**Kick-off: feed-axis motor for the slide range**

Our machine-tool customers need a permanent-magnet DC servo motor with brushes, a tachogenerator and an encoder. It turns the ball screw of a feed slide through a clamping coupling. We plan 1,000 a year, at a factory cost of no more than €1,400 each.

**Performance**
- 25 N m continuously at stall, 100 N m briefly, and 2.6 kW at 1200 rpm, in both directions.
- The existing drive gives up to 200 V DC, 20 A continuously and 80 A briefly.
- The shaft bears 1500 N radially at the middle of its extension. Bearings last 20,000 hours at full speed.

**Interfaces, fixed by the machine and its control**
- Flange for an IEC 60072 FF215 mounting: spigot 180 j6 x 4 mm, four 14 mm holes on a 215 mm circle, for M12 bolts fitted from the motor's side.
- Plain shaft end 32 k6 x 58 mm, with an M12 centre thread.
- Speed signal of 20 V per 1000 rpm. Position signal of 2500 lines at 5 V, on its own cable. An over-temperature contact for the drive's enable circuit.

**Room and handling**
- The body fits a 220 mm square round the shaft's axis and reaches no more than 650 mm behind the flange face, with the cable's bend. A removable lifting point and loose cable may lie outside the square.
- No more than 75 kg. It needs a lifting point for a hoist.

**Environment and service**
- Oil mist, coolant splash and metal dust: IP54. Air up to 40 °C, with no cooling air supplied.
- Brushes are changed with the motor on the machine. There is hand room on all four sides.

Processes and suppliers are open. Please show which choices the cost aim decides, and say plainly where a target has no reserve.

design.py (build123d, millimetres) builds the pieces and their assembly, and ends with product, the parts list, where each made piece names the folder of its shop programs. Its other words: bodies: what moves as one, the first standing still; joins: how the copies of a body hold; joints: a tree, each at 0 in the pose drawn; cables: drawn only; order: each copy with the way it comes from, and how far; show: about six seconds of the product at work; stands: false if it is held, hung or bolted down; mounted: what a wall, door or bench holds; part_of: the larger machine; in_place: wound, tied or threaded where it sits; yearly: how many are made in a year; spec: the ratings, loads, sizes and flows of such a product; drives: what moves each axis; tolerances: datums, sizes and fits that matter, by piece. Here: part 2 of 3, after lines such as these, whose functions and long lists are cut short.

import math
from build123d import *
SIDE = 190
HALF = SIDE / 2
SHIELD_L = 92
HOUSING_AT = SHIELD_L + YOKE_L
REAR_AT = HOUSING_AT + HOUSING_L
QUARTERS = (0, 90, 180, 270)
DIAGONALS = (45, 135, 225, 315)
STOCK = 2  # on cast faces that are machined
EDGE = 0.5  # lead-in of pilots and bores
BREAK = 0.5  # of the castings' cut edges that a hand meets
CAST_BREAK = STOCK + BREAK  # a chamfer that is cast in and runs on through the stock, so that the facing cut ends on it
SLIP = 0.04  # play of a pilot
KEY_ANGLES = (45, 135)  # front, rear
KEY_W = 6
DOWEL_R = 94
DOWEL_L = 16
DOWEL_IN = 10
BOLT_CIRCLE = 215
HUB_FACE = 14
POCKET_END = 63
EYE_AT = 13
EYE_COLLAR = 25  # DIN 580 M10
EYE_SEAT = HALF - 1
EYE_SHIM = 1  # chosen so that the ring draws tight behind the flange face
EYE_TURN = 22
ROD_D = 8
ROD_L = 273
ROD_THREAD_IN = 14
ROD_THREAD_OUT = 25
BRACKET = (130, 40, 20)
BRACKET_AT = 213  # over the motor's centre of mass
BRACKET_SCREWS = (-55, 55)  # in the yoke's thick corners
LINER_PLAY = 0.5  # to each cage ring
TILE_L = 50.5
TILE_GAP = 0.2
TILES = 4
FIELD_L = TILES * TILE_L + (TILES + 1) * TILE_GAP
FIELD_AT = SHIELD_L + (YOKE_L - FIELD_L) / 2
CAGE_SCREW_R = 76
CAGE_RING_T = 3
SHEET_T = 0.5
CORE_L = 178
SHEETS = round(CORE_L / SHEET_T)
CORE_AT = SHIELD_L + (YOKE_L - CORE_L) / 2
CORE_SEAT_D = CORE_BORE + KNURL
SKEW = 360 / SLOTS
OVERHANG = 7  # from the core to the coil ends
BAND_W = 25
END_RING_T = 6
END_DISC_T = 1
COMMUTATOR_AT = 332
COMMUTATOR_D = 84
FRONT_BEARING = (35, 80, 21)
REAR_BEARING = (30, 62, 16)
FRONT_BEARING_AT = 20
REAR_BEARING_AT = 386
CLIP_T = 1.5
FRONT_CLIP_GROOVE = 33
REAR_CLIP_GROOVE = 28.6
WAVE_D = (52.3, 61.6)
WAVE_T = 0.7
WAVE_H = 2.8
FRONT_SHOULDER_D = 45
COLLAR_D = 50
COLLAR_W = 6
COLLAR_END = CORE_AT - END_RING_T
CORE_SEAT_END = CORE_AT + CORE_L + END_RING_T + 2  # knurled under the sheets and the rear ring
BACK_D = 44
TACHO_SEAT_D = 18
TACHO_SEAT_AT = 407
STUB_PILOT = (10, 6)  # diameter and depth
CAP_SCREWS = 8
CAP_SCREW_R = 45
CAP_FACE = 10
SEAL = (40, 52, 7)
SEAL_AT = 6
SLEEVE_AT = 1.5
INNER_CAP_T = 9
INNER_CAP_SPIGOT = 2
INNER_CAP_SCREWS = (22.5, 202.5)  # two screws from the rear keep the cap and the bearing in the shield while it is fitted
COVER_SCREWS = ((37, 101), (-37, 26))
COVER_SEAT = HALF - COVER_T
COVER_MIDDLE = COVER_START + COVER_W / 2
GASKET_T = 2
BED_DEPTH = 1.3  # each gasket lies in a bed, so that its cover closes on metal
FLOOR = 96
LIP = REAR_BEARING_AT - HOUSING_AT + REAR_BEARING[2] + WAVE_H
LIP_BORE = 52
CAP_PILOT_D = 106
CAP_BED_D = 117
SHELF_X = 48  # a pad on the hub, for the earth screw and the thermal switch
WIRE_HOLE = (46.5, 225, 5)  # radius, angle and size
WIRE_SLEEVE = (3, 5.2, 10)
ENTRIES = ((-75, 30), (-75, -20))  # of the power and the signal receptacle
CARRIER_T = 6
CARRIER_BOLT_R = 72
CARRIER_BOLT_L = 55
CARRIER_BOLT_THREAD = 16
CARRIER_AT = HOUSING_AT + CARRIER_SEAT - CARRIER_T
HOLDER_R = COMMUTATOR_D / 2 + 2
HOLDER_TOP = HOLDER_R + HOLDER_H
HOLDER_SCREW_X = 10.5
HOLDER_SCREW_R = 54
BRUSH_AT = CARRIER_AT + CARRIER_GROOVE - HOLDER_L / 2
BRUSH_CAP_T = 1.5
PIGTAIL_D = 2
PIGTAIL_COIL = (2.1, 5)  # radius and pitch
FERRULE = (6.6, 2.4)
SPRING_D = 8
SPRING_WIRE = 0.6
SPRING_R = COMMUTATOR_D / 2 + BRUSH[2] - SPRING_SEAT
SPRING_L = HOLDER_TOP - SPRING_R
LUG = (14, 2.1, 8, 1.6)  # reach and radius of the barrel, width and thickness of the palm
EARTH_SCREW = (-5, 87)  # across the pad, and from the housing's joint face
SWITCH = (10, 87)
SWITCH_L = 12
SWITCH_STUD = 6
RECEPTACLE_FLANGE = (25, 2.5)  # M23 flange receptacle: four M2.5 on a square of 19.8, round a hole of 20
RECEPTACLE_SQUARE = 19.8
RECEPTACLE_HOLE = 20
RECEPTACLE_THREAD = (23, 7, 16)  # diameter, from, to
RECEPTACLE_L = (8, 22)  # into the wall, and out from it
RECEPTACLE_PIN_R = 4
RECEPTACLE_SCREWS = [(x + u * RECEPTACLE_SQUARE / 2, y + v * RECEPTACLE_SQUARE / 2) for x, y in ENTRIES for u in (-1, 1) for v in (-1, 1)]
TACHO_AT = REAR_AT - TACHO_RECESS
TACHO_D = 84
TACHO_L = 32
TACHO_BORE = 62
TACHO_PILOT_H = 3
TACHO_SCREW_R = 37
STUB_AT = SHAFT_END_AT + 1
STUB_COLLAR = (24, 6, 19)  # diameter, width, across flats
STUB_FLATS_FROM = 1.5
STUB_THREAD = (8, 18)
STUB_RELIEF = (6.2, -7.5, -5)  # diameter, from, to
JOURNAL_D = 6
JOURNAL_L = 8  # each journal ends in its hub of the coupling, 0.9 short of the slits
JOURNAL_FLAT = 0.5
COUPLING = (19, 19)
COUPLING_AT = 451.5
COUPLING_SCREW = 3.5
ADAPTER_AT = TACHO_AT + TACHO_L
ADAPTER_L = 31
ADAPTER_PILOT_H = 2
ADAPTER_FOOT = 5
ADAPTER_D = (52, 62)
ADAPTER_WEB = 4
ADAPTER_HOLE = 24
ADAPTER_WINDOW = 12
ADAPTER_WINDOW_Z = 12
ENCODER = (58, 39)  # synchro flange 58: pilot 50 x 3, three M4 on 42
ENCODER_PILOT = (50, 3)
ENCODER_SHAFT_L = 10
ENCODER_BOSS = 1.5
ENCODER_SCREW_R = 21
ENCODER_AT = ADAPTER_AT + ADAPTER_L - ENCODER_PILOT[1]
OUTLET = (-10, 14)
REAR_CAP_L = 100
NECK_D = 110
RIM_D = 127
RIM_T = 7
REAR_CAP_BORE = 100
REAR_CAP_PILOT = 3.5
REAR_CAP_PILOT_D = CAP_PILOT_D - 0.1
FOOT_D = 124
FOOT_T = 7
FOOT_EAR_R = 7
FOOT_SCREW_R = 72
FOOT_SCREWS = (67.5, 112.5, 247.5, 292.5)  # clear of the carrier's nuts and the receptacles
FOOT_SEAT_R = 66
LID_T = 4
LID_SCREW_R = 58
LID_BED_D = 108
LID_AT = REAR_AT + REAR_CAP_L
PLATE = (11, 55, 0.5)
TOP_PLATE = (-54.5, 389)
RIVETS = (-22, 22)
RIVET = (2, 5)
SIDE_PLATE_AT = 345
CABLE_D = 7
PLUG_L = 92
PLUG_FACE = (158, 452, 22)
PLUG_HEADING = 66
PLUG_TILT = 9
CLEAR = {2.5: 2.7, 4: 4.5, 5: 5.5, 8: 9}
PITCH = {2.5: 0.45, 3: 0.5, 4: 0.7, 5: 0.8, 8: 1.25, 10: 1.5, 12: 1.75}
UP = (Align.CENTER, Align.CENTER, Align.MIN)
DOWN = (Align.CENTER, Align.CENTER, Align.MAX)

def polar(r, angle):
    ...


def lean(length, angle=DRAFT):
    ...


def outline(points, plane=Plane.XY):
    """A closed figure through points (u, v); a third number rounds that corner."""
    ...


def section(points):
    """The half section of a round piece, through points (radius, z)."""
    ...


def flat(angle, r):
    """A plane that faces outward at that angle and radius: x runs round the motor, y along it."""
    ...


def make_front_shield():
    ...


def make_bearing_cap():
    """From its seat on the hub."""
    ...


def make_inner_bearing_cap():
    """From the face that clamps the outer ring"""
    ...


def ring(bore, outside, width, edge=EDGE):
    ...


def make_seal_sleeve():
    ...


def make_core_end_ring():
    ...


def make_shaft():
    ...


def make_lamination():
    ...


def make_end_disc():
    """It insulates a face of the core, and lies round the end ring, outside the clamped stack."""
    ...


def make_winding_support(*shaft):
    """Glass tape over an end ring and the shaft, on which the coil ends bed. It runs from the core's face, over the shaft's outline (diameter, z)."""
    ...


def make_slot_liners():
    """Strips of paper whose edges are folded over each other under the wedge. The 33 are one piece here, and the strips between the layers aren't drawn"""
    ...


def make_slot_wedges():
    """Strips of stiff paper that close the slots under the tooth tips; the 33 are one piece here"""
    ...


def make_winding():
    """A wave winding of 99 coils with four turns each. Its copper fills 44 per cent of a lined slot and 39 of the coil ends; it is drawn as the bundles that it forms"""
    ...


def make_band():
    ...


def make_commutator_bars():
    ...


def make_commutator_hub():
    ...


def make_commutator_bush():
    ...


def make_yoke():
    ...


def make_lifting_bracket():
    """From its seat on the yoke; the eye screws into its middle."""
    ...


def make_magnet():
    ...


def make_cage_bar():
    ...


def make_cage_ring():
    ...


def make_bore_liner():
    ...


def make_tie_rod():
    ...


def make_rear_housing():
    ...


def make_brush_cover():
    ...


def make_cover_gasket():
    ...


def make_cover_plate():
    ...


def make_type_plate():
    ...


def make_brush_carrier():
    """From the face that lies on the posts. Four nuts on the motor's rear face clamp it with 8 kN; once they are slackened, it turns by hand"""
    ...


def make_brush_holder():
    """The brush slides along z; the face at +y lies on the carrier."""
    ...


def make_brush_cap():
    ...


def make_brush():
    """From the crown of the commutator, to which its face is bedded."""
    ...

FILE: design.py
def make_brush_pigtail():
    """Copper rope, coiled with 21 mm of slack so that the brush follows its wear; the ferrule seats the spring under the cap."""
    r, pitch = PIGTAIL_COIL
    coil = Helix(pitch, PIGTAIL_D + SPRING_L - FERRULE[1] / 2, r, center=(0, 0, -PIGTAIL_D))
    with BuildPart() as rope:
        with BuildSketch(Plane(coil @ 0, z_dir=coil % 0)):
            Circle(PIGTAIL_D / 2)
        sweep(path=coil, is_frenet=True)
        split(bisect_by=Plane.XY)
        with Locations((0, 0, SPRING_L)):
            Cylinder(FERRULE[0] / 2, FERRULE[1], align=DOWN)
            Cylinder(PIGTAIL_D / 2, BRUSH_CAP_T + 1, align=UP)
    return rope.part


def make_brush_spring():
    """It presses with 6 N (30 kPa) on a new brush, and with 4 N (20 kPa) on one that is worn by 8 mm."""
    return ring(SPRING_D - 2 * SPRING_WIRE, SPRING_D, SPRING_L, 0)


def make_encoder_stub():
    """Screws into the shaft with 12 N m, and clamps the tachogenerator's rotor under its collar. It is of plain steel, so that it grows as they do and stays tight when hot"""
    collar, width, flats = STUB_COLLAR
    thread, pilot, journal, end = STUB_THREAD[0] / 2, STUB_PILOT[0] / 2 - 0.01, JOURNAL_D / 2 - 0.01, width + JOURNAL_L
    root, start, shoulder = STUB_RELIEF[0] / 2, *STUB_RELIEF[1:]
    with BuildPart() as stub:
        revolve(section([(0, -STUB_THREAD[1]), (thread - 0.8, -STUB_THREAD[1]), (thread, 0.8 - STUB_THREAD[1]), (thread, start), (root, start), (root, shoulder), (pilot - EDGE, shoulder), (pilot, shoulder + EDGE),
                         (pilot, 0), (collar / 2, 0), (collar / 2, width - EDGE), (collar / 2 - EDGE, width), (journal, width), (journal, end - EDGE), (journal - EDGE, end), (0, end)]), Axis.Z)
        with Locations((0, 0, STUB_FLATS_FROM)):
            with PolarLocations(flats / 2, 2):
                Box(collar, collar, width, align=(Align.MIN, Align.CENTER, Align.MIN), mode=Mode.SUBTRACT)
        with Locations((JOURNAL_D / 2 - JOURNAL_FLAT, 0, width + 1)):
            Box(JOURNAL_D, JOURNAL_D, JOURNAL_L, align=(Align.MIN, Align.CENTER, Align.MIN), mode=Mode.SUBTRACT)
    return stub.part


def make_encoder_adapter():
    """A bell on the tachogenerator's stator, with windows to the coupling's screws"""
    inner, outer = (d / 2 for d in ADAPTER_D)
    pilot, seat, recess = (TACHO_BORE - SLIP) / 2, ADAPTER_L - ENCODER_PILOT[1], (ENCODER_PILOT[0] + SLIP) / 2
    with BuildPart() as adapter:
        revolve(section([(inner, -ADAPTER_PILOT_H), (pilot - EDGE, -ADAPTER_PILOT_H), (pilot, EDGE - ADAPTER_PILOT_H), (pilot, 0), (TACHO_D / 2, 0), (TACHO_D / 2, ADAPTER_FOOT), (outer, ADAPTER_FOOT), (outer, ADAPTER_L - EDGE), (outer - EDGE, ADAPTER_L),
                         (recess + EDGE, ADAPTER_L), (recess, ADAPTER_L - EDGE), (recess, seat), (ADAPTER_HOLE / 2, seat), (ADAPTER_HOLE / 2, seat - ADAPTER_WEB), (inner, seat - ADAPTER_WEB)]), Axis.Z)
        with PolarLocations(TACHO_SCREW_R, 4, 45):
            Hole(CLEAR[4] / 2)
        with PolarLocations(ENCODER_SCREW_R, 3, 90):
            Hole(CLEAR[4] / 2)
        with Locations(Location((0, 0, ADAPTER_WINDOW_Z), (0, 90, 0))):
            Hole(ADAPTER_WINDOW / 2)
    return adapter.part


def foot_outline():
    """A round foot, drawn out along tangents to the ears of its four screws"""
    flank = FOOT_SCREWS[0] - math.degrees(math.acos((FOOT_D / 2 - FOOT_EAR_R) / FOOT_SCREW_R))
    (x, y), top = polar(FOOT_D / 2, flank), polar(FOOT_SCREW_R, FOOT_SCREWS[0])[1] + FOOT_EAR_R
    ear = x - lean(top - y, flank)
    with BuildSketch() as figure:
        Circle(FOOT_D / 2)
        add(outline([(x, -y), (x, y), (ear, top, FOOT_EAR_R), (-ear, top, FOOT_EAR_R), (-x, y), (-x, -y), (-ear, -top, FOOT_EAR_R), (ear, -top, FOOT_EAR_R)]))
    return figure.sketch


def rear_cap_outside():
    """The rear cap's outer body, as cast."""
    neck, rim, end = NECK_D / 2, REAR_CAP_L - RIM_T, REAR_CAP_L + STOCK
    with BuildPart() as foot:
        with BuildSketch(Plane.XY.offset(-STOCK)):
            add(foot_outline())
        extrude(amount=FOOT_T + 2 * STOCK)
        chamfer(foot.edges().group_by(Axis.Z)[0] + foot.edges().group_by(Axis.Z)[-1], CAST_BREAK)
        with Locations((0, 0, FOOT_T + STOCK)):
            Cylinder(FOOT_SEAT_R, 2 * REAR_CAP_L, align=UP)
    with BuildPart() as body:
        revolve(section([(0, -STOCK), (SIDE, -STOCK), (SIDE, FOOT_T - 1), (neck, FOOT_T + STOCK, 3), (neck, rim - 0.4, 1.5), (RIM_D / 2, rim, 1.5), (RIM_D / 2, end), (0, end)]), Axis.Z)
        add(foot.part, mode=Mode.INTERSECT)
        with Locations((0, 0, -STOCK)):
            Cone(CAP_PILOT_D / 2 + STOCK / 2, CAP_PILOT_D / 2 + 2.5 * STOCK, REAR_CAP_PILOT, align=DOWN)
    return body.part


def rear_cap_bore():
    length = REAR_CAP_PILOT + REAR_CAP_L + 2 * STOCK
    with BuildPart() as room:
        with Locations((0, 0, -REAR_CAP_PILOT - STOCK)):
            Cone(REAR_CAP_BORE / 2, REAR_CAP_BORE / 2 - lean(length, 1.1), length, align=UP)
    return room.part


def make_rear_cap():
    pilot, bed, rim = REAR_CAP_PILOT_D / 2, REAR_CAP_L - BED_DEPTH, RIM_D / 2
    with BuildPart() as cap:
        add(rear_cap_outside())
        add(rear_cap_bore(), mode=Mode.SUBTRACT)
        revolve(section([(0, -REAR_CAP_PILOT), (pilot - EDGE, -REAR_CAP_PILOT), (pilot, EDGE - REAR_CAP_PILOT), (pilot, 0), (SIDE, 0), (SIDE, -9), (0, -9)]), Axis.Z, mode=Mode.SUBTRACT)
        revolve(section([(0, bed), (LID_BED_D / 2, bed), (LID_BED_D / 2, REAR_CAP_L), (rim - BREAK, REAR_CAP_L), (rim + BREAK, REAR_CAP_L - 2 * BREAK),
                         (FOOT_SEAT_R - STOCK, FOOT_T + STOCK), (FOOT_SEAT_R, FOOT_T), (SIDE, FOOT_T), (SIDE, REAR_CAP_L + 9), (0, REAR_CAP_L + 9)]), Axis.Z, mode=Mode.SUBTRACT)
        with Locations(*(polar(FOOT_SCREW_R, a) for a in FOOT_SCREWS)):
            Hole(CLEAR[5] / 2)
        with Locations((0, 0, REAR_CAP_L)):
            with PolarLocations(LID_SCREW_R, 4, 45):
                Cylinder(4 / 2, RIM_T + 3, align=DOWN, mode=Mode.SUBTRACT)
    return cap.part


def make_cap_gasket():
    return ring(CAP_PILOT_D + 0.5, CAP_BED_D - 1, GASKET_T, 0)


def make_lid_gasket():
    return ring(REAR_CAP_BORE - 3, LID_BED_D - 1, GASKET_T, 0)


def make_cap_lid():
    with BuildPart() as lid:
        Cylinder(RIM_D / 2, LID_T, align=UP)
        with PolarLocations(LID_SCREW_R, 4, 45):
            Hole(CLEAR[4] / 2)
        with Locations(OUTLET):
            Hole(16 / 2)  # M16 x 1.5
    return lid.part


# Bought parts


def hexagon(across, height, z=0):
    with BuildPart() as nut:
        with BuildSketch(Plane.XY.offset(z)):
            RegularPolygon(across / 2, 6, major_radius=False)
        extrude(amount=height)
        edge = 0.06 * across
        revolve(section([(0, z), (across / 2 - 0.01, z), (across * 0.6, z + edge), (across * 0.6, z + height - edge), (across / 2 - 0.01, z + height), (0, z + height)]), Axis.Z, mode=Mode.INTERSECT)
    return nut.part


def make_cap_screw(d, length):
    head, key = {2.5: (4.5, 2), 4: (7, 3), 5: (8.5, 4), 8: (13, 6)}[d]
    with BuildPart() as screw:
        revolve(section([(0, -length), (0.38 * d, -length), (d / 2, 0.12 * d - length), (d / 2, 0), (head / 2, 0), (head / 2, 0.9 * d), (head / 2 - 0.08 * d, d), (0, d)]), Axis.Z)
        with BuildSketch(Plane.XY.offset(d)):
            RegularPolygon(key / 2, 6, major_radius=False)
        extrude(amount=-0.55 * d, mode=Mode.SUBTRACT)
    return screw.part


def make_countersunk_screw(length):
    with BuildPart() as screw:
        revolve(section([(0, -length), (1.6, -length), (2, 0.4 - length), (2, -2.48), (4.48, 0), (0, 0)]), Axis.Z)
        with BuildSketch():
            RegularPolygon(2.5 / 2, 6, major_radius=False)
        extrude(amount=-1.76, mode=Mode.SUBTRACT)
    return screw.part


def make_carriage_bolt():
    """DIN 603 M5."""
    head, height, neck, plain = 13, 3, 3.5, CARRIER_BOLT_THREAD - CARRIER_BOLT_L
    with BuildPart() as bolt:
        with BuildSketch(Plane.XZ):
            with BuildLine():
                TangentArc((0, height), (head / 2, 0), tangent=(1, 0))
                Polyline((head / 2, 0), (2.24, 0), (2.24, plain), (2.5, plain), (2.5, 0.5 - CARRIER_BOLT_L), (2, -CARRIER_BOLT_L), (0, -CARRIER_BOLT_L), (0, height))
            make_face()
        revolve(axis=Axis.Z)
        Box(5, 5, neck, align=DOWN)
    return bolt.part


def make_dowel_pin():
    with BuildPart() as pin:
        Cylinder(KEY_W / 2, DOWEL_L, align=UP)
        chamfer(pin.edges().filter_by(GeomType.CIRCLE), 0.6)
    return pin.part


def make_plate_rivet():
    """A grooved pin to ISO 8746; its shank is drawn round, as it is once driven"""
    shank, length, head, height = RIVET[0] / 2 + 0.02, RIVET[1], 3.5, 1.2
    with BuildPart() as pin:
        with BuildSketch(Plane.XZ):
            with BuildLine():
                TangentArc((0, height), (head / 2, 0), tangent=(1, 0))
                Polyline((head / 2, 0), (shank, 0), (shank, 0.6 - length), (0.75, -length), (0, -length), (0, height))
            make_face()
        revolve(axis=Axis.Z)
    return pin.part


NUT = {5: (8, 4.7), 8: (13, 6.8)}
WASHER = {4: (4.3, 9, 0.8), 5: (5.3, 10, 1), 8: (8.4, 16, 1.6)}
SPRING_WASHER = {4: (4.3, 9), 5: (5.3, 10)}
SPRING_WASHER_T = 0.5


def make_nut(d):
    with BuildPart() as nut:
        add(hexagon(*NUT[d]))
        Hole(d / 2)
    return nut.part


def make_washer(d):
    return ring(*WASHER[d], 0)


def make_spring_washer(d):
    """Its waves are drawn flat"""
    return ring(*SPRING_WASHER[d], SPRING_WASHER_T, 0)


def make_wire_sleeve():
    return ring(*WIRE_SLEEVE, 0)


def make_set_screw():
    with BuildPart() as screw:
        Cylinder(1.5, 6, align=DOWN)
        chamfer(screw.edges().sort_by(Axis.Z)[0], 0.36)
        with BuildSketch():
            RegularPolygon(0.75, 6, major_radius=False)
        extrude(amount=-1.56, mode=Mode.SUBTRACT)
    return screw.part


def make_bearing_inner(bore, outside, width):
    pitch, ball = (bore + outside) / 4, 0.15 * (outside - bore)
    with BuildPart() as inner:
        add(ring(bore, 2 * (pitch - 0.6 * ball), width, 1))
        with Locations((0, 0, width / 2)):
            Torus(pitch, ball + 0.02, mode=Mode.SUBTRACT)
    return inner.part


def make_bearing_outer(bore, outside, width):
    """The outer ring with balls and both seals; the balls are drawn as the ring that they sweep"""
    pitch, ball = (bore + outside) / 4, 0.15 * (outside - bore)
    with BuildPart() as outer:
        add(ring(2 * (pitch + 0.6 * ball), outside, width, 1))
        with Locations((0, 0, width / 2)):
            Torus(pitch, ball)
        with Locations((0, 0, 1.2), (0, 0, width - 2)):
            add(ring(2 * (pitch - 0.6 * ball) + 0.1, 2 * (pitch + ball), 0.8, 0))
    return outer.part


def make_circlip(groove, lug, back, hole, wide, gap):
    inner, across = groove / 2, gap / 2 + wide / 2
    with BuildPart() as clip:
        with BuildSketch():
            with Locations((0, 0.2 * back)):
                Circle(inner + 0.8 * back)
            with Locations((-across, -0.6 * inner), (across, -0.6 * inner)):
                Rectangle(wide, inner + lug, align=(Align.CENTER, Align.MAX))
            Circle(inner + lug, mode=Mode.INTERSECT)
            Circle(inner, mode=Mode.SUBTRACT)
            Rectangle(gap, inner + 2 * lug, align=(Align.CENTER, Align.MAX), mode=Mode.SUBTRACT)
            down = math.sqrt((inner + lug - hole) ** 2 - across**2)
            with Locations((-across, -down), (across, -down)):
                Circle(hole / 2, mode=Mode.SUBTRACT)
        extrude(amount=CLIP_T)
    return clip.part


def make_wave_washer():
    wave = (WAVE_H - WAVE_T) / 2
    rims = [Edge.make_spline([(*polar(d / 2, a), wave + polar(wave, 3 * a)[0]) for a in range(0, 360, 10)], periodic=True) for d in WAVE_D]
    with BuildPart() as washer:
        extrude(Face.make_surface_from_curves(*rims), amount=WAVE_T, dir=(0, 0, 1))
    return washer.part


def make_shaft_seal():
    """From its closed back, with the dust lip; the sprung lip faces +z."""
    r, h, w = SEAL[0] / 2, (SEAL[1] - SEAL[0]) / 2, SEAL[2]
    case = [(0.93, 0), (1, 0.1), (1, 0.9), (0.93, 1), (0.76, 1), (0.72, 0.95), (0.72, 0.28)]
    lip = [(0.3, 0.28), (0.25, 0.42), (0.3, 0.56), (0.4, 0.62), (0.4, 0.72), (0.36, 0.88), (0.23, 0.95), (0, 0.72), (0.205, 0.28), (0.21, 0.18), (0, 0.1), (0, 0.04), (0.22, 0)]
    with BuildPart() as seal:
        revolve(section([(r + a * h, b * w) for a, b in case] + [(r + a * w, b * w) for a, b in lip]), Axis.Z)
    return seal.part


def make_eye_bolt():
    """DIN 580 M10."""
    with BuildPart() as bolt:
        revolve(section([(0, -17), (4.1, -17), (5, -16.1), (5, 0), (EYE_COLLAR / 2, 0), (EYE_COLLAR / 2, 3.6, 1.5), (2.8, 8), (0, 8)]), Axis.Z)
        with Locations(Location((0, 0, 22.5), (90, 0, 0))):
            Torus(17.5, 5)
    return bolt.part


def make_eye_shim():
    return ring(10.5, EYE_COLLAR, EYE_SHIM, 0)


GLAND = (16, 6, 18, 21)  # thread, its length, across flats, height


def make_gland():
    d, thread, across, height = GLAND
    with BuildPart() as gland:
        revolve(section([(0, -thread), (d / 2 - 0.7, -thread), (d / 2, 0.7 - thread), (d / 2, 0.3 * height), (0.48 * across, 0.3 * height), (0.48 * across, height, 0.2 * across), (0, height)]), Axis.Z)
        add([hexagon(across, 0.24 * height), hexagon(across, 0.34 * height, 0.3 * height)])
        with Locations((0, 0, -thread)):
            Cylinder(0.3 * d, thread + height / 3, align=UP, mode=Mode.SUBTRACT)
        Hole(CABLE_D / 2)
    return gland.part


def make_lug():
    """An M4 crimp lug whose wire leaves along x."""
    reach, barrel, palm, thickness = LUG
    with BuildPart() as lug:
        with BuildSketch():
            Circle(palm / 2)
            Rectangle(10, 1.25 * barrel, align=(Align.MIN, Align.CENTER))
            Circle(WASHER[4][0] / 2, mode=Mode.SUBTRACT)
        extrude(amount=thickness)
        with BuildSketch(Plane.YZ.offset(8)):
            with Locations((0, barrel)):
                Circle(barrel)
        extrude(amount=reach - 8)
    return lug.part


def make_receptacle(pin_d):
    """From the flange's seat. Its crimp contacts lie behind a wire seal, out of the brush dust."""
    (side, flange), (d, start, end), (inside, outside) = RECEPTACLE_FLANGE, RECEPTACLE_THREAD, RECEPTACLE_L
    pilot, neck = RECEPTACLE_HOLE / 2 - 0.15, d / 2 - 1
    with BuildPart() as receptacle:
        revolve(section([(0, -inside), (pilot - EDGE, -inside), (pilot, EDGE - inside), (pilot, 0), (neck, 0), (neck, start), (d / 2, start), (d / 2, end), (neck, end), (neck, outside),
                         (neck - 1.5, outside), (neck - 1.5, start), (0, start)]), Axis.Z)
        with BuildSketch():
            RectangleRounded(side, side, 2.6)
            with GridLocations(RECEPTACLE_SQUARE, RECEPTACLE_SQUARE, 2, 2):
                Circle(CLEAR[2.5] / 2, mode=Mode.SUBTRACT)
        extrude(amount=flange)
        with PolarLocations(RECEPTACLE_PIN_R, 5):
            Cylinder(pin_d / 2, end, align=UP)
        Cylinder(pin_d / 2, end, align=UP)
    return receptacle.part


def make_receptacle_cap():
    (d, start, _), end = RECEPTACLE_THREAD, RECEPTACLE_L[1]
    with BuildPart() as cap:
        revolve(section([(d / 2, start), (d / 2 + 2, start), (d / 2 + 2, end + 2, 3), (0, end + 2), (0, end), (d / 2, end)]), Axis.Z)
    return cap.part


def make_thermal_switch():
    """From its seat; both wires leave its potted end."""
    with BuildPart() as switch:
        add(hexagon(8, 4))
        Cylinder(3.8, SWITCH_L, align=UP)
        Cylinder(4 / 2, SWITCH_STUD, align=DOWN)
        chamfer(switch.edges().sort_by(Axis.Z)[0], EDGE)
    return switch.part


def make_tacho_stator():
    """Magnet ring with its pilot, and the brush ring with four brushes."""
    pilot, rim = (LIP_BORE - SLIP) / 2, TACHO_D / 2
    with BuildPart() as stator:
        revolve(section([(20, -TACHO_PILOT_H), (pilot - EDGE, -TACHO_PILOT_H), (pilot, EDGE - TACHO_PILOT_H), (pilot, 0), (rim, 0), (rim, TACHO_L), (TACHO_BORE / 2, TACHO_L),
                         (TACHO_BORE / 2, 19), (25.5, 19), (25.5, 1.5), (20, 1.5)]), Axis.Z)
        with Locations((0, 0, 24.5)):
            with PolarLocations(16.05, 4):
                Box(16, 4, 5, align=(Align.MIN, Align.CENTER, Align.CENTER))
        with PolarLocations(TACHO_SCREW_R, 4, 45):
            Hole(CLEAR[4] / 2)
    return stator.part


def make_tacho_rotor():
    """Hollow hub, wound core and silver track, from the shaft's shoulder."""
    core, end = TACHO_AT - TACHO_SEAT_AT, STUB_AT - TACHO_SEAT_AT
    with BuildPart() as rotor:
        revolve(section([(TACHO_SEAT_D / 2, EDGE), (TACHO_SEAT_D / 2 + EDGE, 0), (14, 0), (14, core + 3), (25, core + 3, 2), (25, core + 19, 2), (16, core + 20), (16, end - 1), (13, end - 1), (13, end), (TACHO_SEAT_D / 2, end)]), Axis.Z)
    return rotor.part


def make_coupling():
    d, length = COUPLING
    with BuildPart() as coupling:
        add(ring(JOURNAL_D, d, length, 0.3))
        for k in range(4):  # the slits that let it flex
            with Locations(Location((0, 0, length / 2 + 1.2 * (k - 1.5)), 90 * k)):
                with Locations((-JOURNAL_D / 2 - 1.5, 0)):
                    Box(d, d, 0.5, align=(Align.MIN, Align.CENTER, Align.CENTER), mode=Mode.SUBTRACT)
        with Locations(*(Location((0, 0, z), (0, 90, 0)) for z in (COUPLING_SCREW, length - COUPLING_SCREW))):
            Cylinder(3 / 2, d, align=UP, mode=Mode.SUBTRACT)
    return coupling.part


def make_encoder_case():
    rim, pilot, end = ENCODER[0] / 2, ENCODER_PILOT[0] / 2, ENCODER[1]
    with BuildPart() as case:
        revolve(section([(0, 16), (6, 16), (6, 2), (JOURNAL_D / 2 + 0.03, 2), (JOURNAL_D / 2 + 0.03, 0), (pilot - EDGE, 0), (pilot, EDGE), (pilot, 3.2), (rim, 3.2), (rim, 6), (pilot, 6), (pilot, 9), (rim, 9), (rim, end, 2), (0, end)]), Axis.Z)
        with PolarLocations(ENCODER_SCREW_R, 3, 90):
            Cylinder(4 / 2, 8, align=UP, mode=Mode.SUBTRACT)
        with Locations((*OUTLET, end)):
            Cylinder(5, ENCODER_BOSS, align=UP)
    return case.part


def make_encoder_shaft():
    journal = JOURNAL_D / 2 - 0.01
    with BuildPart() as shaft:
        revolve(section([(0, -ENCODER_SHAFT_L), (journal - EDGE, -ENCODER_SHAFT_L), (journal, EDGE - ENCODER_SHAFT_L), (journal, 2.03), (5.97, 2.03), (5.97, 15.97), (0, 15.97)]), Axis.Z)
        with Locations((JOURNAL_D / 2 - JOURNAL_FLAT, 0, -1)):
            Box(JOURNAL_D, JOURNAL_D, ENCODER_SHAFT_L, align=(Align.MIN, Align.CENTER, Align.MAX), mode=Mode.SUBTRACT)
    return shaft.part


def make_plug_shell():
    """From the mating face back along z: nose, knurled ring, barrel and cable clamp."""
    with BuildPart() as shell:
        revolve(section([(10.5, 1), (11.5, 1), (11.5, 8), (13.5, 8, 1), (13.5, 13), (12.5, 13), (12.5, 15), (14, 15, 0.6), (14, 27, 0.6), (12, 27), (12, 48), (13, 48), (13, 58), (10.5, 60), (10.5, 70), (0, 70), (0, 20), (10.5, 20)]), Axis.Z)
        with Locations((0, 0, 21)):
            with PolarLocations(14.3, 30):
                Box(1.2, 1.2, 13, rotation=(0, 0, 45), mode=Mode.SUBTRACT)
    return shell.part


def make_plug_insert():
    with BuildPart() as insert:
        Cylinder(10.5, 20, align=UP)
        for r, count in ((7.2, 9), (2.8, 3)):
            with PolarLocations(r, count):
                Cylinder(0.9, 8, align=UP, mode=Mode.SUBTRACT)
    return insert.part


def make_plug_boot():
    with BuildPart() as boot:
        revolve(section([(CABLE_D / 2, 70), (9.5, 70), (9.5, 80, 2), (5, 83), (4.5, PLUG_L), (CABLE_D / 2, PLUG_L)]), Axis.Z)
    return boot.part


# Places

MOTOR = Plane((0, 0, HALF), x_dir=(-1, 0, 0), z_dir=(0, 1, 0)).location
FLIP = Rot(180, 0, 0)
PLUG = Pos(*PLUG_FACE) * Rot(0, 0, PLUG_HEADING) * Rot(-90 - PLUG_TILT, 0, 0)


def at(station, angle=0, r=0, side=0):
    """On or beside the axis, with z rearward."""
    return MOTOR * Location((0, 0, station), angle) * Pos(r, side)


def on(angle, r, across, station):
    """On a plane that faces outward, with z outward."""
    return MOTOR * flat(angle, r).location * Pos(across, station)


def on_pad(place, height=0):
    return on(180, SHELF_X + height, place[0], HOUSING_AT + place[1])


def stack(start, *layers):
    """The height at which each layer begins, and that at which the last one ends."""
    return [start + sum(layers[:k]) for k in range(len(layers) + 1)]


HOLDER_SCREWS = [(a, side * HOLDER_SCREW_X) for a in QUARTERS for side in (-1, 1)]
HOLDER_STACK = stack(CARRIER_AT + CARRIER_T, WASHER[4][2], SPRING_WASHER_T)
CARRIER_STACK = stack(REAR_AT, WASHER[5][2], SPRING_WASHER_T)
EARTH_STACK = stack(0, LUG[3], WASHER[4][2], SPRING_WASHER_T)
# Each lead's lug lies on its brush cap, under one of the cap's screws: only metal is clamped, and the window opens on it.
FED_SCREWS = [(a, side * HOLDER_SCREW_X) for a, side in zip(QUARTERS, (1, 1, -1, -1))]
HOLDER_LUGS = [on(a, HOLDER_TOP + BRUSH_CAP_T, x, BRUSH_AT) * Rot(0, 0, 90) for a, x in FED_SCREWS]
BRUSH_CAP_SCREWS = [on(a, HOLDER_TOP + BRUSH_CAP_T + (LUG[3] if (a, x) in FED_SCREWS else 0), x, BRUSH_AT) for a, x in HOLDER_SCREWS]
EARTH_LUG = on_pad(EARTH_SCREW) * Rot(0, 0, 180)
COUPLING_SCREWS = (COUPLING_AT + COUPLING_SCREW, COUPLING_AT + COUPLING[1] - COUPLING_SCREW)
COVER_AT = HOUSING_AT + COVER_MIDDLE
GASKET_SINK = (GASKET_T + BED_DEPTH) / 2  # the foam is drawn free, half of its squeeze into each face
NUT_AT = POCKET_END - WASHER[8][2]

if __name__ == "__main__":
    lamination, magnet, cage_bar, cage_ring, tie_rod = make_lamination(), make_magnet(), make_cage_bar(), make_cage_ring(), make_tie_rod()
    end_ring, band, cover, gasket, end_disc = make_core_end_ring(), make_band(), make_brush_cover(), make_cover_gasket(), make_end_disc()
    holder, brush, pigtail, spring, brush_cap = make_brush_holder(), make_brush(), make_brush_pigtail(), make_brush_spring(), make_brush_cap()
    m8x35, m5x40, m5x16, m4x45, m4x20, m4x16, m4x12, m4x10, m2_5x8 = (make_cap_screw(*size) for size in ((8, 35), (5, 40), (5, 16), (4, 45), (4, 20), (4, 16), (4, 12), (4, 10), (2.5, 8)))
    sunk, set_screw = make_countersunk_screw(12), make_set_screw()
    lug, receptacle_cap = make_lug(), make_receptacle_cap()
    nuts, washers, spring_washers = {d: make_nut(d) for d in NUT}, {d: make_washer(d) for d in WASHER}, {d: make_spring_washer(d) for d in SPRING_WASHER}
    bolt, dowel, rivet, eye = make_carriage_bolt(), make_dowel_pin(), make_plate_rivet(), make_eye_bolt()
    assembly = Compound(children=[
        at(0) * make_front_shield(),  # Front shield-1
        at(HUB_FACE) * make_bearing_cap(),  # Bearing cap-1
        at(SEAL_AT + SEAL[2]) * FLIP * make_shaft_seal(),  # Shaft seal-1
        at(FRONT_BEARING_AT + FRONT_BEARING[2]) * make_inner_bearing_cap(),  # Inner bearing cap-1
        *[at(FRONT_BEARING_AT + FRONT_BEARING[2] + INNER_CAP_SPIGOT + INNER_CAP_T, a, CAP_SCREW_R) * m4x20 for a in INNER_CAP_SCREWS],  # Inner cap screw, thread lock
        *[at(CAP_FACE, k * 360 / CAP_SCREWS, CAP_SCREW_R) * FLIP * m5x40 for k in range(CAP_SCREWS)],  # Bearing cap screw, thread lock
        at(FRONT_BEARING_AT) * make_bearing_outer(*FRONT_BEARING),  # Front bearing outer ring-1

        at(FRONT_BEARING_AT) * make_bearing_inner(*FRONT_BEARING),  # Front bearing inner ring-1
        at(REAR_BEARING_AT) * make_bearing_outer(*REAR_BEARING),  # Rear bearing outer ring-1
        at(REAR_BEARING_AT) * make_bearing_inner(*REAR_BEARING),  # Rear bearing inner ring-1
        at(HOUSING_AT + LIP - WAVE_H) * make_wave_washer(),  # Wave washer-1
        on(0, EYE_SEAT, 0, EYE_AT) * make_eye_shim(),  # Eye shim-1
        *[place * eye for place in (on(0, EYE_SEAT + EYE_SHIM, 0, EYE_AT) * Rot(0, 0, EYE_TURN), on(90, HALF + BRACKET[2], 0, BRACKET_AT))],  # Lifting eye
        on(90, HALF, 0, BRACKET_AT) * make_lifting_bracket(),  # Lifting bracket-1
        *[on(90, HALF + BRACKET[2], x, BRACKET_AT) * m8x35 for x in BRACKET_SCREWS],  # Bracket screw, thread lock
        at(0) * make_shaft(),  # Shaft-1
        at(SLEEVE_AT) * make_seal_sleeve(),  # Seal sleeve-1
        at(FRONT_BEARING_AT - CLIP_T) * make_circlip(FRONT_CLIP_GROOVE, 5.6, 3.9, 2.5, 5, 5),  # Front circlip-1
        at(REAR_BEARING_AT + REAR_BEARING[2]) * make_circlip(REAR_CLIP_GROOVE, 5, 3.5, 2, 4, 4.2),  # Rear circlip-1
        *[at(z) * end_ring for z in (COLLAR_END, CORE_AT + CORE_L)],  # Core end ring
        *[at(CORE_AT + k * SHEET_T, (k + 0.5) * SKEW / SHEETS) * lamination for k in range(SHEETS)],  # Armature lamination
        *[at(CORE_AT + z, (z + END_DISC_T / 2) * SKEW / CORE_L) * end_disc for z in (-END_DISC_T, CORE_L)],  # Core end disc
        at(CORE_AT) * FLIP * make_winding_support((COLLAR_D, END_RING_T), (COLLAR_D, END_RING_T + COLLAR_W), (FRONT_SHOULDER_D, END_RING_T + COLLAR_W + 1)),  # Front winding support-1
        at(CORE_AT + CORE_L) * make_winding_support((CORE_SEAT_D, END_RING_T), (BACK_D, CORE_SEAT_END - CORE_AT - CORE_L)),  # Rear winding support-1
        at(CORE_AT) * make_slot_liners(),  # Slot liners-1
        at(CORE_AT) * make_winding(),  # Armature winding-1
        at(CORE_AT) * make_slot_wedges(),  # Slot wedges-1
        *[at(z) * band for z in (CORE_AT - OVERHANG - 1 - BAND_W, CORE_AT + CORE_L + OVERHANG + 1)],  # Winding band
        at(COMMUTATOR_AT) * make_commutator_bars(),  # Commutator bars-1
        at(COMMUTATOR_AT) * make_commutator_hub(),  # Commutator hub-1
        at(COMMUTATOR_AT) * make_commutator_bush(),  # Commutator bush-1
        at(SHIELD_L) * make_yoke(),  # Stator yoke-1
        *[at(FIELD_AT + TILE_GAP + k * (TILE_L + TILE_GAP), a) * magnet for k in range(TILES) for a in QUARTERS],  # Stator magnet
        *[at(FIELD_AT, a, CAGE_SCREW_R) * cage_bar for a in DIAGONALS],  # Cage bar
        *[at(z, a - KEY_ANGLES[0]) * cage_ring for z, a in zip((FIELD_AT - CAGE_RING_T, FIELD_AT + FIELD_L), KEY_ANGLES)],  # Cage ring
        *[place * m4x12 for place in [at(FIELD_AT - CAGE_RING_T, a, CAGE_SCREW_R) * FLIP for a in DIAGONALS] + [at(FIELD_AT + FIELD_L + CAGE_RING_T, a, CAGE_SCREW_R) for a in DIAGONALS]],  # Cage screw, thread lock
        at(FIELD_AT + LINER_PLAY, DIAGONALS[-1]) * make_bore_liner(),  # Bore liner-1
        at(HOUSING_AT) * make_rear_housing(),  # Rear housing-1
        *[at(z, a, DOWEL_R) * dowel for z, a in zip((SHIELD_L - DOWEL_IN, HOUSING_AT + DOWEL_IN - DOWEL_L), KEY_ANGLES)],  # Dowel pin
        *[at(HOUSING_AT + ROD_THREAD_IN - ROD_L, a, BOLT_CIRCLE / 2) * tie_rod for a in DIAGONALS],  # Tie rod
        *[at(NUT_AT, a, BOLT_CIRCLE / 2) * washers[8] for a in DIAGONALS],  # Tie rod washer
        *[at(NUT_AT, a, BOLT_CIRCLE / 2) * FLIP * nuts[8] for a in DIAGONALS],  # Tie rod nut, thread lock
        at(CARRIER_AT + CARRIER_T) * FLIP * make_brush_carrier(),  # Brush carrier-1
        *[at(CARRIER_AT, a, CARRIER_BOLT_R) * FLIP * bolt for a in DIAGONALS],  # Carrier bolt
        *[at(CARRIER_STACK[0], a, CARRIER_BOLT_R) * washers[5] for a in DIAGONALS],  # Carrier washer
        *[at(CARRIER_STACK[1], a, CARRIER_BOLT_R) * spring_washers[5] for a in DIAGONALS],  # Carrier spring washer
        *[at(CARRIER_STACK[2], a, CARRIER_BOLT_R) * nuts[5] for a in DIAGONALS],  # Carrier nut, thread lock
        *[on(a, HOLDER_R, 0, BRUSH_AT) * holder for a in QUARTERS],  # Brush holder
        *[at(HOLDER_STACK[0], a, HOLDER_SCREW_R, x) * washers[4] for a, x in HOLDER_SCREWS],  # Holder washer
        *[at(HOLDER_STACK[1], a, HOLDER_SCREW_R, x) * spring_washers[4] for a, x in HOLDER_SCREWS],  # Holder spring washer
        *[at(HOLDER_STACK[2], a, HOLDER_SCREW_R, x) * m4x16 for a, x in HOLDER_SCREWS],  # Holder screw, thread lock
        *[on(a, COMMUTATOR_D / 2, 0, BRUSH_AT) * brush for a in QUARTERS],  # Carbon brush
        *[on(a, SPRING_R, 0, BRUSH_AT) * pigtail for a in QUARTERS],  # Brush pigtail
        *[on(a, SPRING_R, 0, BRUSH_AT) * spring for a in QUARTERS],  # Brush spring
        *[on(a, HOLDER_TOP, 0, BRUSH_AT) * brush_cap for a in QUARTERS],  # Brush cap
        *[place * lug for place in HOLDER_LUGS],  # Holder lug
        *[place * spring_washers[4] for place in BRUSH_CAP_SCREWS],  # Brush cap spring washer
        *[place * Pos(0, 0, SPRING_WASHER_T) * m4x10 for place in BRUSH_CAP_SCREWS],  # Brush cap screw
        EARTH_LUG * lug,  # Earth lug-1
        on_pad(EARTH_SCREW, EARTH_STACK[1]) * washers[4],  # Earth washer-1
        on_pad(EARTH_SCREW, EARTH_STACK[2]) * spring_washers[4],  # Earth spring washer-1
        on_pad(EARTH_SCREW, EARTH_STACK[3]) * m4x10,  # Earth screw-1
        on_pad(SWITCH) * make_thermal_switch(),  # Thermal switch-1
        at(HOUSING_AT + FLOOR - 1, WIRE_HOLE[1], WIRE_HOLE[0]) * make_wire_sleeve(),  # Wire sleeve-1
        at(REAR_AT, 0, *ENTRIES[0]) * make_receptacle(2),  # Power receptacle-1
        at(REAR_AT, 0, *ENTRIES[1]) * make_receptacle(1),  # Signal receptacle-1
        *[at(REAR_AT + RECEPTACLE_FLANGE[1], 0, *p) * m2_5x8 for p in RECEPTACLE_SCREWS],  # Receptacle screw, thread lock
        *[at(REAR_AT, 0, *p) * receptacle_cap for p in ENTRIES],  # Receptacle cap
        *[on(a, COVER_SEAT - GASKET_SINK, 0, COVER_AT) * gasket for a in QUARTERS],  # Cover gasket
        *[on(a, COVER_SEAT, 0, COVER_AT) * cover for a in QUARTERS],  # Brush cover
        *[on(a, HALF - 0.02, x, HOUSING_AT + z) * sunk for a in QUARTERS for x, z in COVER_SCREWS],  # Cover screw, thread lock
        on(90, HALF, *TOP_PLATE) * make_type_plate(),  # Type plate-1
        *[on(90, HALF + PLATE[2], *TOP_PLATE) * Pos(0, y) * rivet for y in RIVETS],  # Plate rivet
        on(0, HALF, 0, SIDE_PLATE_AT) * Rot(0, 0, 90) * make_cover_plate(),  # Cover plate-1
        at(TACHO_AT) * make_tacho_stator(),  # Tachogenerator stator-1
        at(TACHO_SEAT_AT) * make_tacho_rotor(),  # Tachogenerator rotor-1
        at(STUB_AT) * make_encoder_stub(),  # Encoder stub-1
        at(COUPLING_AT) * make_coupling(),  # Encoder coupling-1
        *[on(0, JOURNAL_D / 2 - JOURNAL_FLAT + 6, 0, z) * set_screw for z in COUPLING_SCREWS],  # Coupling screw, thread lock
        at(ADAPTER_AT) * make_encoder_adapter(),  # Encoder adapter-1
        *[at(ADAPTER_AT + ADAPTER_FOOT, a, TACHO_SCREW_R) * m4x45 for a in DIAGONALS],  # Adapter screw, thread lock
        at(ENCODER_AT) * make_encoder_case(),  # Encoder case-1
        at(ENCODER_AT) * make_encoder_shaft(),  # Encoder shaft-1
        *[at(ENCODER_AT - ADAPTER_WEB, a, ENCODER_SCREW_R) * FLIP * m4x10 for a in (90, 210, 330)],  # Encoder screw, thread lock
        at(REAR_AT - GASKET_SINK) * make_cap_gasket(),  # Cap gasket-1
        at(REAR_AT) * make_rear_cap(),  # Rear cap-1
        *[at(REAR_AT + FOOT_T, a, FOOT_SCREW_R) * m5x16 for a in FOOT_SCREWS],  # Rear cap screw, thread lock
        at(LID_AT - GASKET_SINK) * make_lid_gasket(),  # Lid gasket-1
        at(LID_AT) * make_cap_lid(),  # Cap lid-1
        *[at(LID_AT + LID_T, a, LID_SCREW_R) * m4x10 for a in DIAGONALS],  # Lid screw, thread lock
        at(LID_AT + LID_T, 0, *OUTLET) * make_gland(),  # Encoder gland-1
        PLUG * make_plug_shell(),  # Signal plug shell-1
        PLUG * make_plug_insert(),  # Signal plug insert-1
        PLUG * make_plug_boot(),  # Signal plug boot-1
    ])


def copies(name, last, first=1):
    return [f"{name}-{k}" for k in range(first, last + 1)]


def locked(name, last, first=1):
    return copies(f"{name}, thread lock", last, first)


def point(place, *offset):
    return [round(v, 2) for v in (place * Pos(*offset or (0, 0, 0))).position]


def way(place, *direction):
    return [round(b - a, 3) for a, b in zip(place.position, (place * Pos(*direction)).position)]


def outward(angle):
    return way(on(angle, 0, 0, 0), 0, 0, 1)


def lug_end(place):
    """Where a lead leaves its lug."""
    return ["frame", point(place, LUG[0], 0, LUG[1]), way(place, 1, 0, 0)]


def lane(r, angle, z):
    """A point of a lead behind the brush carrier; z counts from the housing's joint face."""
    return ["frame", point(at(HOUSING_AT + z, angle, r))]


def contact(entry, pin):
    """Where a lead enters a receptacle's back, at one of the five contacts round its middle."""
    return ["frame", point(at(REAR_AT, 0, *entry), *polar(RECEPTACLE_PIN_R, 72 * pin), -RECEPTACLE_L[0]), REAR]


def lead(d, finish, *through):
    return {"d": d, "finish": finish, "through": list(through)}


def made(folder, material, finish, **more):
    return {"folder": folder, "material": material, "finish": finish, **more}


def unit(name, material, finish, grams, **more):
    return {"bought": name, "material": material, "finish": finish, "grams": grams, **more}


def thread(male, d, start, end, pitch=None):
    return {"male": male, "d": d, "pitch": pitch or PITCH[d], "from": list(start), "to": list(end)}


def receptacle(name, grams):
    d, start, end = RECEPTACLE_THREAD
    return unit(f"{name}, M23, flange 25 x 25, IP67, 125 C, with flange seal and wire seal", "brass", "black paint", grams, threads=[thread(True, d, (0, 0, start), (0, 0, end), 1)])


def fit(d, z, size):
    return {"at": [d / 2, 0, z], "size": size, "ra": 0.8}


def level(r, z, within):
    return {"at": [r, 0, z], "place": within}


def closely(*features, datums=()):
    return {"general": "ISO 2768-mK", **({"datums": list(datums)} if datums else {}), "features": list(features)}


def put(names, side=None, travel=30):
    names = [names] if isinstance(names, str) else names
    return {"put": names, "from": side, "travel": travel} if side else {"put": names}


def group(name, *steps):
    return {"group": name, "steps": list(steps)}


FRONT, REAR, RIGHT = [0, -1, 0], [0, 1, 0], [1, 0, 0]
PAINT = "#2b2a2a paint"
CORE = copies("Armature lamination", SHEETS)
SUPPORTS = ["Front winding support-1", "Rear winding support-1"]
INSULATION = [*copies("Core end disc", 2), *SUPPORTS, "Slot liners-1", "Slot wedges-1", *copies("Winding band", 2)]
COMMUTATOR = ["Commutator bush-1", "Commutator hub-1", "Commutator bars-1"]
FRONT_BEARING_NAME = "deep groove ball bearing 6307-2RS C3, 35 x 80 x 21, FKM seals, grease for 150 C"
REAR_BEARING_NAME = "deep groove ball bearing 6206-2RS C3, 30 x 62 x 16, FKM seals, grease for 150 C"
COMMUTATOR_NAME = "moulded commutator 84 x 40 x 41, 99 bars, with risers and steel bush, class H"
BRUSH_NAME = "carbon brush 10 x 20 x 22, electrographite, with copper pigtail, 20 A"
TACHO_NAME = "hollow-shaft DC tachogenerator 84 x 32, bore 18, 20 V per 1000 rpm"
ENCODER_NAME = "incremental optical encoder 58, synchro flange, 2500 lines, 5 V 0.6 W, 100 C, with 1 m of cable"
PLUG_NAME = "circular signal plug M23, 12 sockets, 160 V, 7 A"
TAPE_NAME = "woven glass insulating tape 20 x 0.2 mm, class H"
LUG_NAME = "bare ring terminal 2.5 mm2, M4"
# The leads from the four holders and from the earth screw: colour, contact, and way round the hub (radius, angle, z).
LEADS = [("blue plastic", 1, ((76, 11, 74), (61, 24, 81), (52, 50, 82), (50, 90, 82), (52, 132, 82), (69, 150, 82))),
         ("red plastic", 2, ((77, 101, 72), (64, 115, 77), (58, 135, 76), (68, 150, 76), (81, 157, 83))),
         ("blue plastic", 3, ()),
         ("red plastic", 4, ((77, 259, 72), (64, 245, 77), (57, 225, 77), (60, 195, 77), (67, 172, 78), (76, 163, 86))),
         ("#7fae2e plastic", 0, ((60, 153, 87), (72, 155, 89)))]

product = {
    "name": "Permanent-magnet DC servo motor, 25 N m, with tachogenerator and encoder",
    "yearly": 1000,
    "part_of": "machine tool feed axis",
    "stands": False,
    "mounted": ["Front shield-1"],
    "pieces": {
        "Front shield": made("front_shield", "aluminium A356", "#86837e paint"),
        "Bearing cap": made("bearing_cap", "aluminium 6061-T6", "aluminium"),
        "Inner bearing cap": made("inner_bearing_cap", "free-cutting steel 11SMnPb30", "blackened steel"),
        "Seal sleeve": made("seal_sleeve", "bearing steel 100Cr6", "bright steel"),
        "Shaft": made("shaft", "steel C45", "bright steel"),
        "Core end ring": made("core_end_ring", "structural steel S355", "bright steel"),
        "Armature lamination": made("lamination", "electrical steel M400-50A", "steel"),
        "Core end disc": made("core_end_disc", "phenolic laminate", "#b9b46a plastic"),
        "Stator yoke": made("yoke", "cast steel", PAINT),
        "Lifting bracket": made("lifting_bracket", "structural steel S355", "blackened steel"),
        "Cage bar": made("cage_bar", "aluminium 6063-T6", "aluminium"),
        "Cage ring": made("cage_ring", "aluminium 5052-H32", "aluminium"),
        "Bore liner": made("bore_liner", "brass C260", "blackened brass", flexible=True),  # black, so that it takes the armature's radiant heat
        "Rear housing": made("rear_housing", "aluminium A356", PAINT),
        "Tie rod": made("tie_rod", "steel C45", "blackened steel",
                        threads=[thread(True, ROD_D, (0, 0, 0), (0, 0, ROD_THREAD_OUT)), thread(True, ROD_D, (0, 0, ROD_L - ROD_THREAD_IN), (0, 0, ROD_L))]),
        "Brush carrier": made("brush_carrier", "phenolic laminate", "#7a4a22 plastic"),
        "Brush holder": made("brush_holder", "brass C360", "brass"),
        "Brush cap": made("brush_cap", "brass C260", "brass"),
        "Brush spring": made("brush_spring", "spring steel", "steel"),
        "Brush cover": made("brush_cover", "aluminium 5052-H32", PAINT),
        "Cover gasket": made("cover_gasket", "foam", "black rubber"),
        "Type plate": made("type_plate", "aluminium 5052-H32", PAINT),
        "Cover plate": made("cover_plate", "aluminium 5052-H32", PAINT),
        "Encoder stub": made("encoder_stub", "free-cutting steel 11SMnPb30", "blackened steel", threads=[thread(True, STUB_THREAD[0], (0, 0, STUB_RELIEF[1]), (0, 0, -STUB_THREAD[1]))]),
        "Encoder adapter": made("encoder_adapter", "aluminium 6061-T6", "aluminium"),
        "Rear cap": made("rear_cap", "aluminium A356", PAINT),
        "Cap gasket": made("cap_gasket", "foam", "black rubber"),
        "Lid gasket": made("lid_gasket", "foam", "black rubber"),
        "Cap lid": made("cap_lid", "aluminium 5052-H32", PAINT),
        "Armature winding": unit("enamelled copper wire 1.8 mm, class H, 241 m: motor winding 200 V 20 A", "copper wire", "copper", 5440),
        "Slot liners": unit("aramid paper 0.25 mm, 33 slot liners and layer strips", "aramid paper", "#efe6c8 plastic", 104, flexible=True),
        "Slot wedges": unit("aramid paper 0.5 mm, 33 slot wedges", "aramid paper", "#d9c694 plastic", 25, flexible=True),
        "Winding band": unit("resin-impregnated glass banding tape 25 mm, class H", "glass tape", "#e4dcb4 plastic", 28),
        "Front winding support": unit(TAPE_NAME, "glass tape", "#e4dcb4 plastic", 35),
        "Rear winding support": unit(TAPE_NAME, "glass tape", "#e4dcb4 plastic", 43),
        "Commutator bars": unit(COMMUTATOR_NAME, "copper", "copper", 860),
        "Commutator hub": unit(COMMUTATOR_NAME, "bakelite", "#3a2a22 plastic", 127),
        "Commutator bush": unit(COMMUTATOR_NAME, "steel", "bright steel", 178),
        "Stator magnet": unit("ferrite arc magnet Y30H-2, Br 0.39 T, R86 x R66.1 x 50.5, 67.5 degrees", "ferrite", "#38383c plastic", 439),
        "Carbon brush": unit(BRUSH_NAME, "carbon graphite", "black", 7),
        "Brush pigtail": unit(BRUSH_NAME, "copper rope", "copper", 1.5),
        "Front bearing outer ring": unit(FRONT_BEARING_NAME, "bearing steel", "bright steel", 340),
        "Front bearing inner ring": unit(FRONT_BEARING_NAME, "bearing steel", "bright steel", 120),
        "Rear bearing outer ring": unit(REAR_BEARING_NAME, "bearing steel", "bright steel", 145),
        "Rear bearing inner ring": unit(REAR_BEARING_NAME, "bearing steel", "bright steel", 55),
        "Wave washer": unit("wave spring washer for bearing 6206, 61.6 x 52.3 x 0.7, 120 N", "spring steel", "bright steel", 4.6),
        "Front circlip": unit("shaft circlip DIN 471 35 x 1.5, groove 33 x 1.6", "spring steel", "blackened steel", 4, flexible=True),
        "Rear circlip": unit("shaft circlip DIN 471 30 x 1.5, groove 28.6 x 1.6", "spring steel", "blackened steel", 3.3, flexible=True),
        "Shaft seal": unit("rotary shaft seal 40 x 52 x 7, type AS, FKM, packed with grease", "rubber FKM", "black rubber", 14),  # its sprung lip faces the machine's oil and coolant
        "Lifting eye": unit("eye bolt DIN580 M10, 230 kg, steel C15E", "forged steel C15E", "black paint", 93, threads=[thread(True, 10, (0, 0, -17), (0, 0, 0))]),
        "Eye shim": unit("shim washer 10.5 x 25 x 1, from a set of 0.5 to 2", "steel", "blackened steel", 3.2),
        "Tachogenerator stator": unit(TACHO_NAME, "steel", "zinc steel", 560),
        "Tachogenerator rotor": unit(TACHO_NAME, "steel", "copper", 260),
        "Encoder case": unit(ENCODER_NAME, "aluminium", "#55585c paint", 270, threads=[thread(False, 4, (*polar(ENCODER_SCREW_R, a), 0), (*polar(ENCODER_SCREW_R, a), 8)) for a in (90, 210, 330)]),
        "Encoder shaft": unit(ENCODER_NAME, "stainless steel", "bright steel", 20),
        "Encoder coupling": unit("flexible slit coupling 19 x 19, bores 6", "aluminium", "aluminium", 11,
                                 threads=[thread(False, 3, (JOURNAL_D / 2, 0, z), (COUPLING[0] / 2, 0, z)) for z in (COUPLING_SCREW, COUPLING[1] - COUPLING_SCREW)]),
        "Power receptacle": receptacle("power receptacle, 5 pins and earth, 630 V, 30 A a pin", 55),
        "Signal receptacle": receptacle("signal receptacle, 6 pins, 160 V, 7 A", 48),
        "Receptacle cap": unit("screw-on protective cap M23 x 1", "PA6", "black plastic", 4,
                               threads=[thread(False, RECEPTACLE_THREAD[0], (0, 0, RECEPTACLE_THREAD[1]), (0, 0, RECEPTACLE_L[1]), 1)]),
        "Thermal switch": unit("screw-in bimetal thermal switch M4, potted, opens at 100 C, 250 V 2.5 A", "aluminium", "aluminium", 3,
                               threads=[thread(True, 4, (0, 0, -SWITCH_STUD), (0, 0, 0))]),
        "Encoder gland": unit("brass cable gland M16 x 1.5, IP68, cable 5 to 9 mm", "brass", "nickel-plated", 26, threads=[thread(True, GLAND[0], (0, 0, 0), (0, 0, -GLAND[1]), 1.5)]),
        "Signal plug shell": unit(PLUG_NAME, "brass", "nickel-plated", 85),
        "Signal plug insert": unit(PLUG_NAME, "PBT", "black plastic", 12),
        "Signal plug boot": unit(PLUG_NAME, "rubber", "black rubber", 4),
        "Wire sleeve": unit("silicone sleeving 3 x 5.2, 10 long", "silicone", "#b4442c rubber", 0.2),
        "Holder lug": unit(LUG_NAME, "copper, tinned", "tin", 1.2),
        "Earth lug": unit(LUG_NAME, "copper, tinned", "tin", 1.2),
        "Carrier bolt": unit("carriage bolt M5 x 55, DIN 603, class 4.6, zinc plated", "zinc steel", "zinc steel", 8.8,
                             threads=[thread(True, 5, (0, 0, -CARRIER_BOLT_L), (0, 0, CARRIER_BOLT_THREAD - CARRIER_BOLT_L))]),
        "Plate rivet": unit("grooved pin 2 x 5, round head, steel, ISO 8746", "mild steel", PAINT, 0.176),
        "Dowel pin": {"bought": "ISO2338 6x16"},
        "Bracket screw, thread lock": {"bought": "ISO4762 M8x35"},
        "Bearing cap screw, thread lock": {"bought": "ISO4762 M5x40", "finish": "zinc steel"},
        "Inner cap screw, thread lock": {"bought": "ISO4762 M4x20"},
        "Cage screw, thread lock": {"bought": "ISO4762 M4x12"},
        "Tie rod washer": {"bought": "ISO7089 M8", "finish": "blackened steel"},
        "Tie rod nut, thread lock": {"bought": "ISO4032 M8", "finish": "blackened steel"},
        "Carrier washer": {"bought": "ISO7089 M5"},
        "Carrier spring washer": {"bought": "DIN137 M5"},
        "Carrier nut, thread lock": {"bought": "ISO4032 M5"},  # the lock is wicked in once neutral is set
        "Holder washer": {"bought": "ISO7089 M4"},
        "Holder spring washer": {"bought": "DIN137 M4"},
        "Holder screw, thread lock": {"bought": "ISO4762 M4x16"},
        "Brush cap spring washer": {"bought": "DIN137 M4"},
        "Brush cap screw": {"bought": "ISO4762 M4x10"},
        "Receptacle screw, thread lock": {"bought": "ISO4762 M2.5x8", "finish": "blackened steel"},
        "Earth washer": {"bought": "ISO7089 M4"},
        "Earth spring washer": {"bought": "DIN137 M4"},
        "Earth screw": {"bought": "ISO4762 M4x10"},
        "Cover screw, thread lock": {"bought": "ISO10642 M4x12", "finish": "blackened steel"},
        "Coupling screw, thread lock": {"bought": "ISO4026 M3x6"},
        "Adapter screw, thread lock": {"bought": "ISO4762 M4x45"},
        "Encoder screw, thread lock": {"bought": "ISO4762 M4x10"},
        "Rear cap screw, thread lock": {"bought": "ISO4762 M5x16", "finish": "blackened steel"},
        "Lid screw, thread lock": {"bought": "ISO4762 M4x10", "finish": "blackened steel"},
    },
    # The brushes slide in their holders as they wear, the carrier turns for setting, and the rear outer ring floats; all count as frame
    "bodies": {
        "frame": ["Front shield-1"],
        "armature": ["Shaft-1", "Seal sleeve-1", "Front circlip-1", "Rear circlip-1", "Front bearing inner ring-1", "Rear bearing inner ring-1", *copies("Core end ring", 2), *CORE,
                     *INSULATION, "Armature winding-1", *COMMUTATOR,
                     "Tachogenerator rotor-1", "Encoder stub-1", "Encoder coupling-1", *locked("Coupling screw", 2), "Encoder shaft-1"],
    },
    # Thread lock also holds the tie rods in the rear housing and the stub in the shaft.
    # Liquid sealant, which isn't drawn, closes both ends of the yoke, and the seats of the bearing cap, of its screws, of the carrier's nuts and of the gland
    "joins": [
        # Sheets and end rings sit on the knurl, the commutator's bush on a plain seat; end rings, sleeve and rear bearing go on hot.
        *[[name, "Shaft-1", "press"] for name in ("Seal sleeve-1", "Front bearing inner ring-1", "Rear bearing inner ring-1", "Commutator bush-1", *copies("Core end ring", 2), *CORE)],
        ["Shaft seal-1", "Bearing cap-1", "press"],
        ["Dowel pin-1", "Front shield-1", "press"],
        *[[name, "Rear housing-1", "press"] for name in ("Dowel pin-2", "Wire sleeve-1", *copies("Plate rivet", 2))],
        *[[name, "Armature winding-1", "glue"] for name in (*SUPPORTS, "Slot liners-1", *copies("Winding band", 2))],  # impregnating resin, class H; likewise the next three
        ["Slot wedges-1", "Slot liners-1", "glue"],
        *[[name, "Shaft-1", "glue"] for name in SUPPORTS],
        *[[disc, sheet, "glue"] for disc, sheet in zip(copies("Core end disc", 2), (CORE[0], CORE[-1]))],
        ["Armature winding-1", "Commutator bars-1", "solder"],
        *[[name, "Stator yoke-1", "glue"] for name in copies("Stator magnet", 4 * TILES)],  # heat-cured epoxy
        *[[name, "Stator yoke-1", "glue"] for name in copies("Cage bar", 4)],  # heat-conducting silicone, which follows the aluminium's growth; the liner likewise
        *[["Bore liner-1", name, "glue"] for name in copies("Cage bar", 4)],
        *[[f"Brush pigtail-{k}", f"Brush cap-{k}", "solder"] for k in range(1, 5)],
        *[[f"Cover gasket-{k}", f"Brush cover-{k}", "glue"] for k in range(1, 5)],  # self-adhesive
        ["Cover plate-1", "Brush cover-1", "glue"],
    ],
    "joints": [{"name": "shaft", "type": "hinge", "on": "frame", "moves": "armature", "at": point(at(FRONT_BEARING_AT + FRONT_BEARING[2] / 2)), "axis": REAR}],
    # Cold, 6.0 mWb a pole give 1.51 N m/A and 190 V at 1200 rpm. Hot, 5.2 mWb give 1.31 N m/A: 26.2 N m at 20 A, 105 N m at 80 A before saturation.
    "drives": [{"joint": "shaft", "by": ["Stator yoke-1", "Armature winding-1"], "rated": 25, "peak": 100, "speed": 7200, "brake": False}],
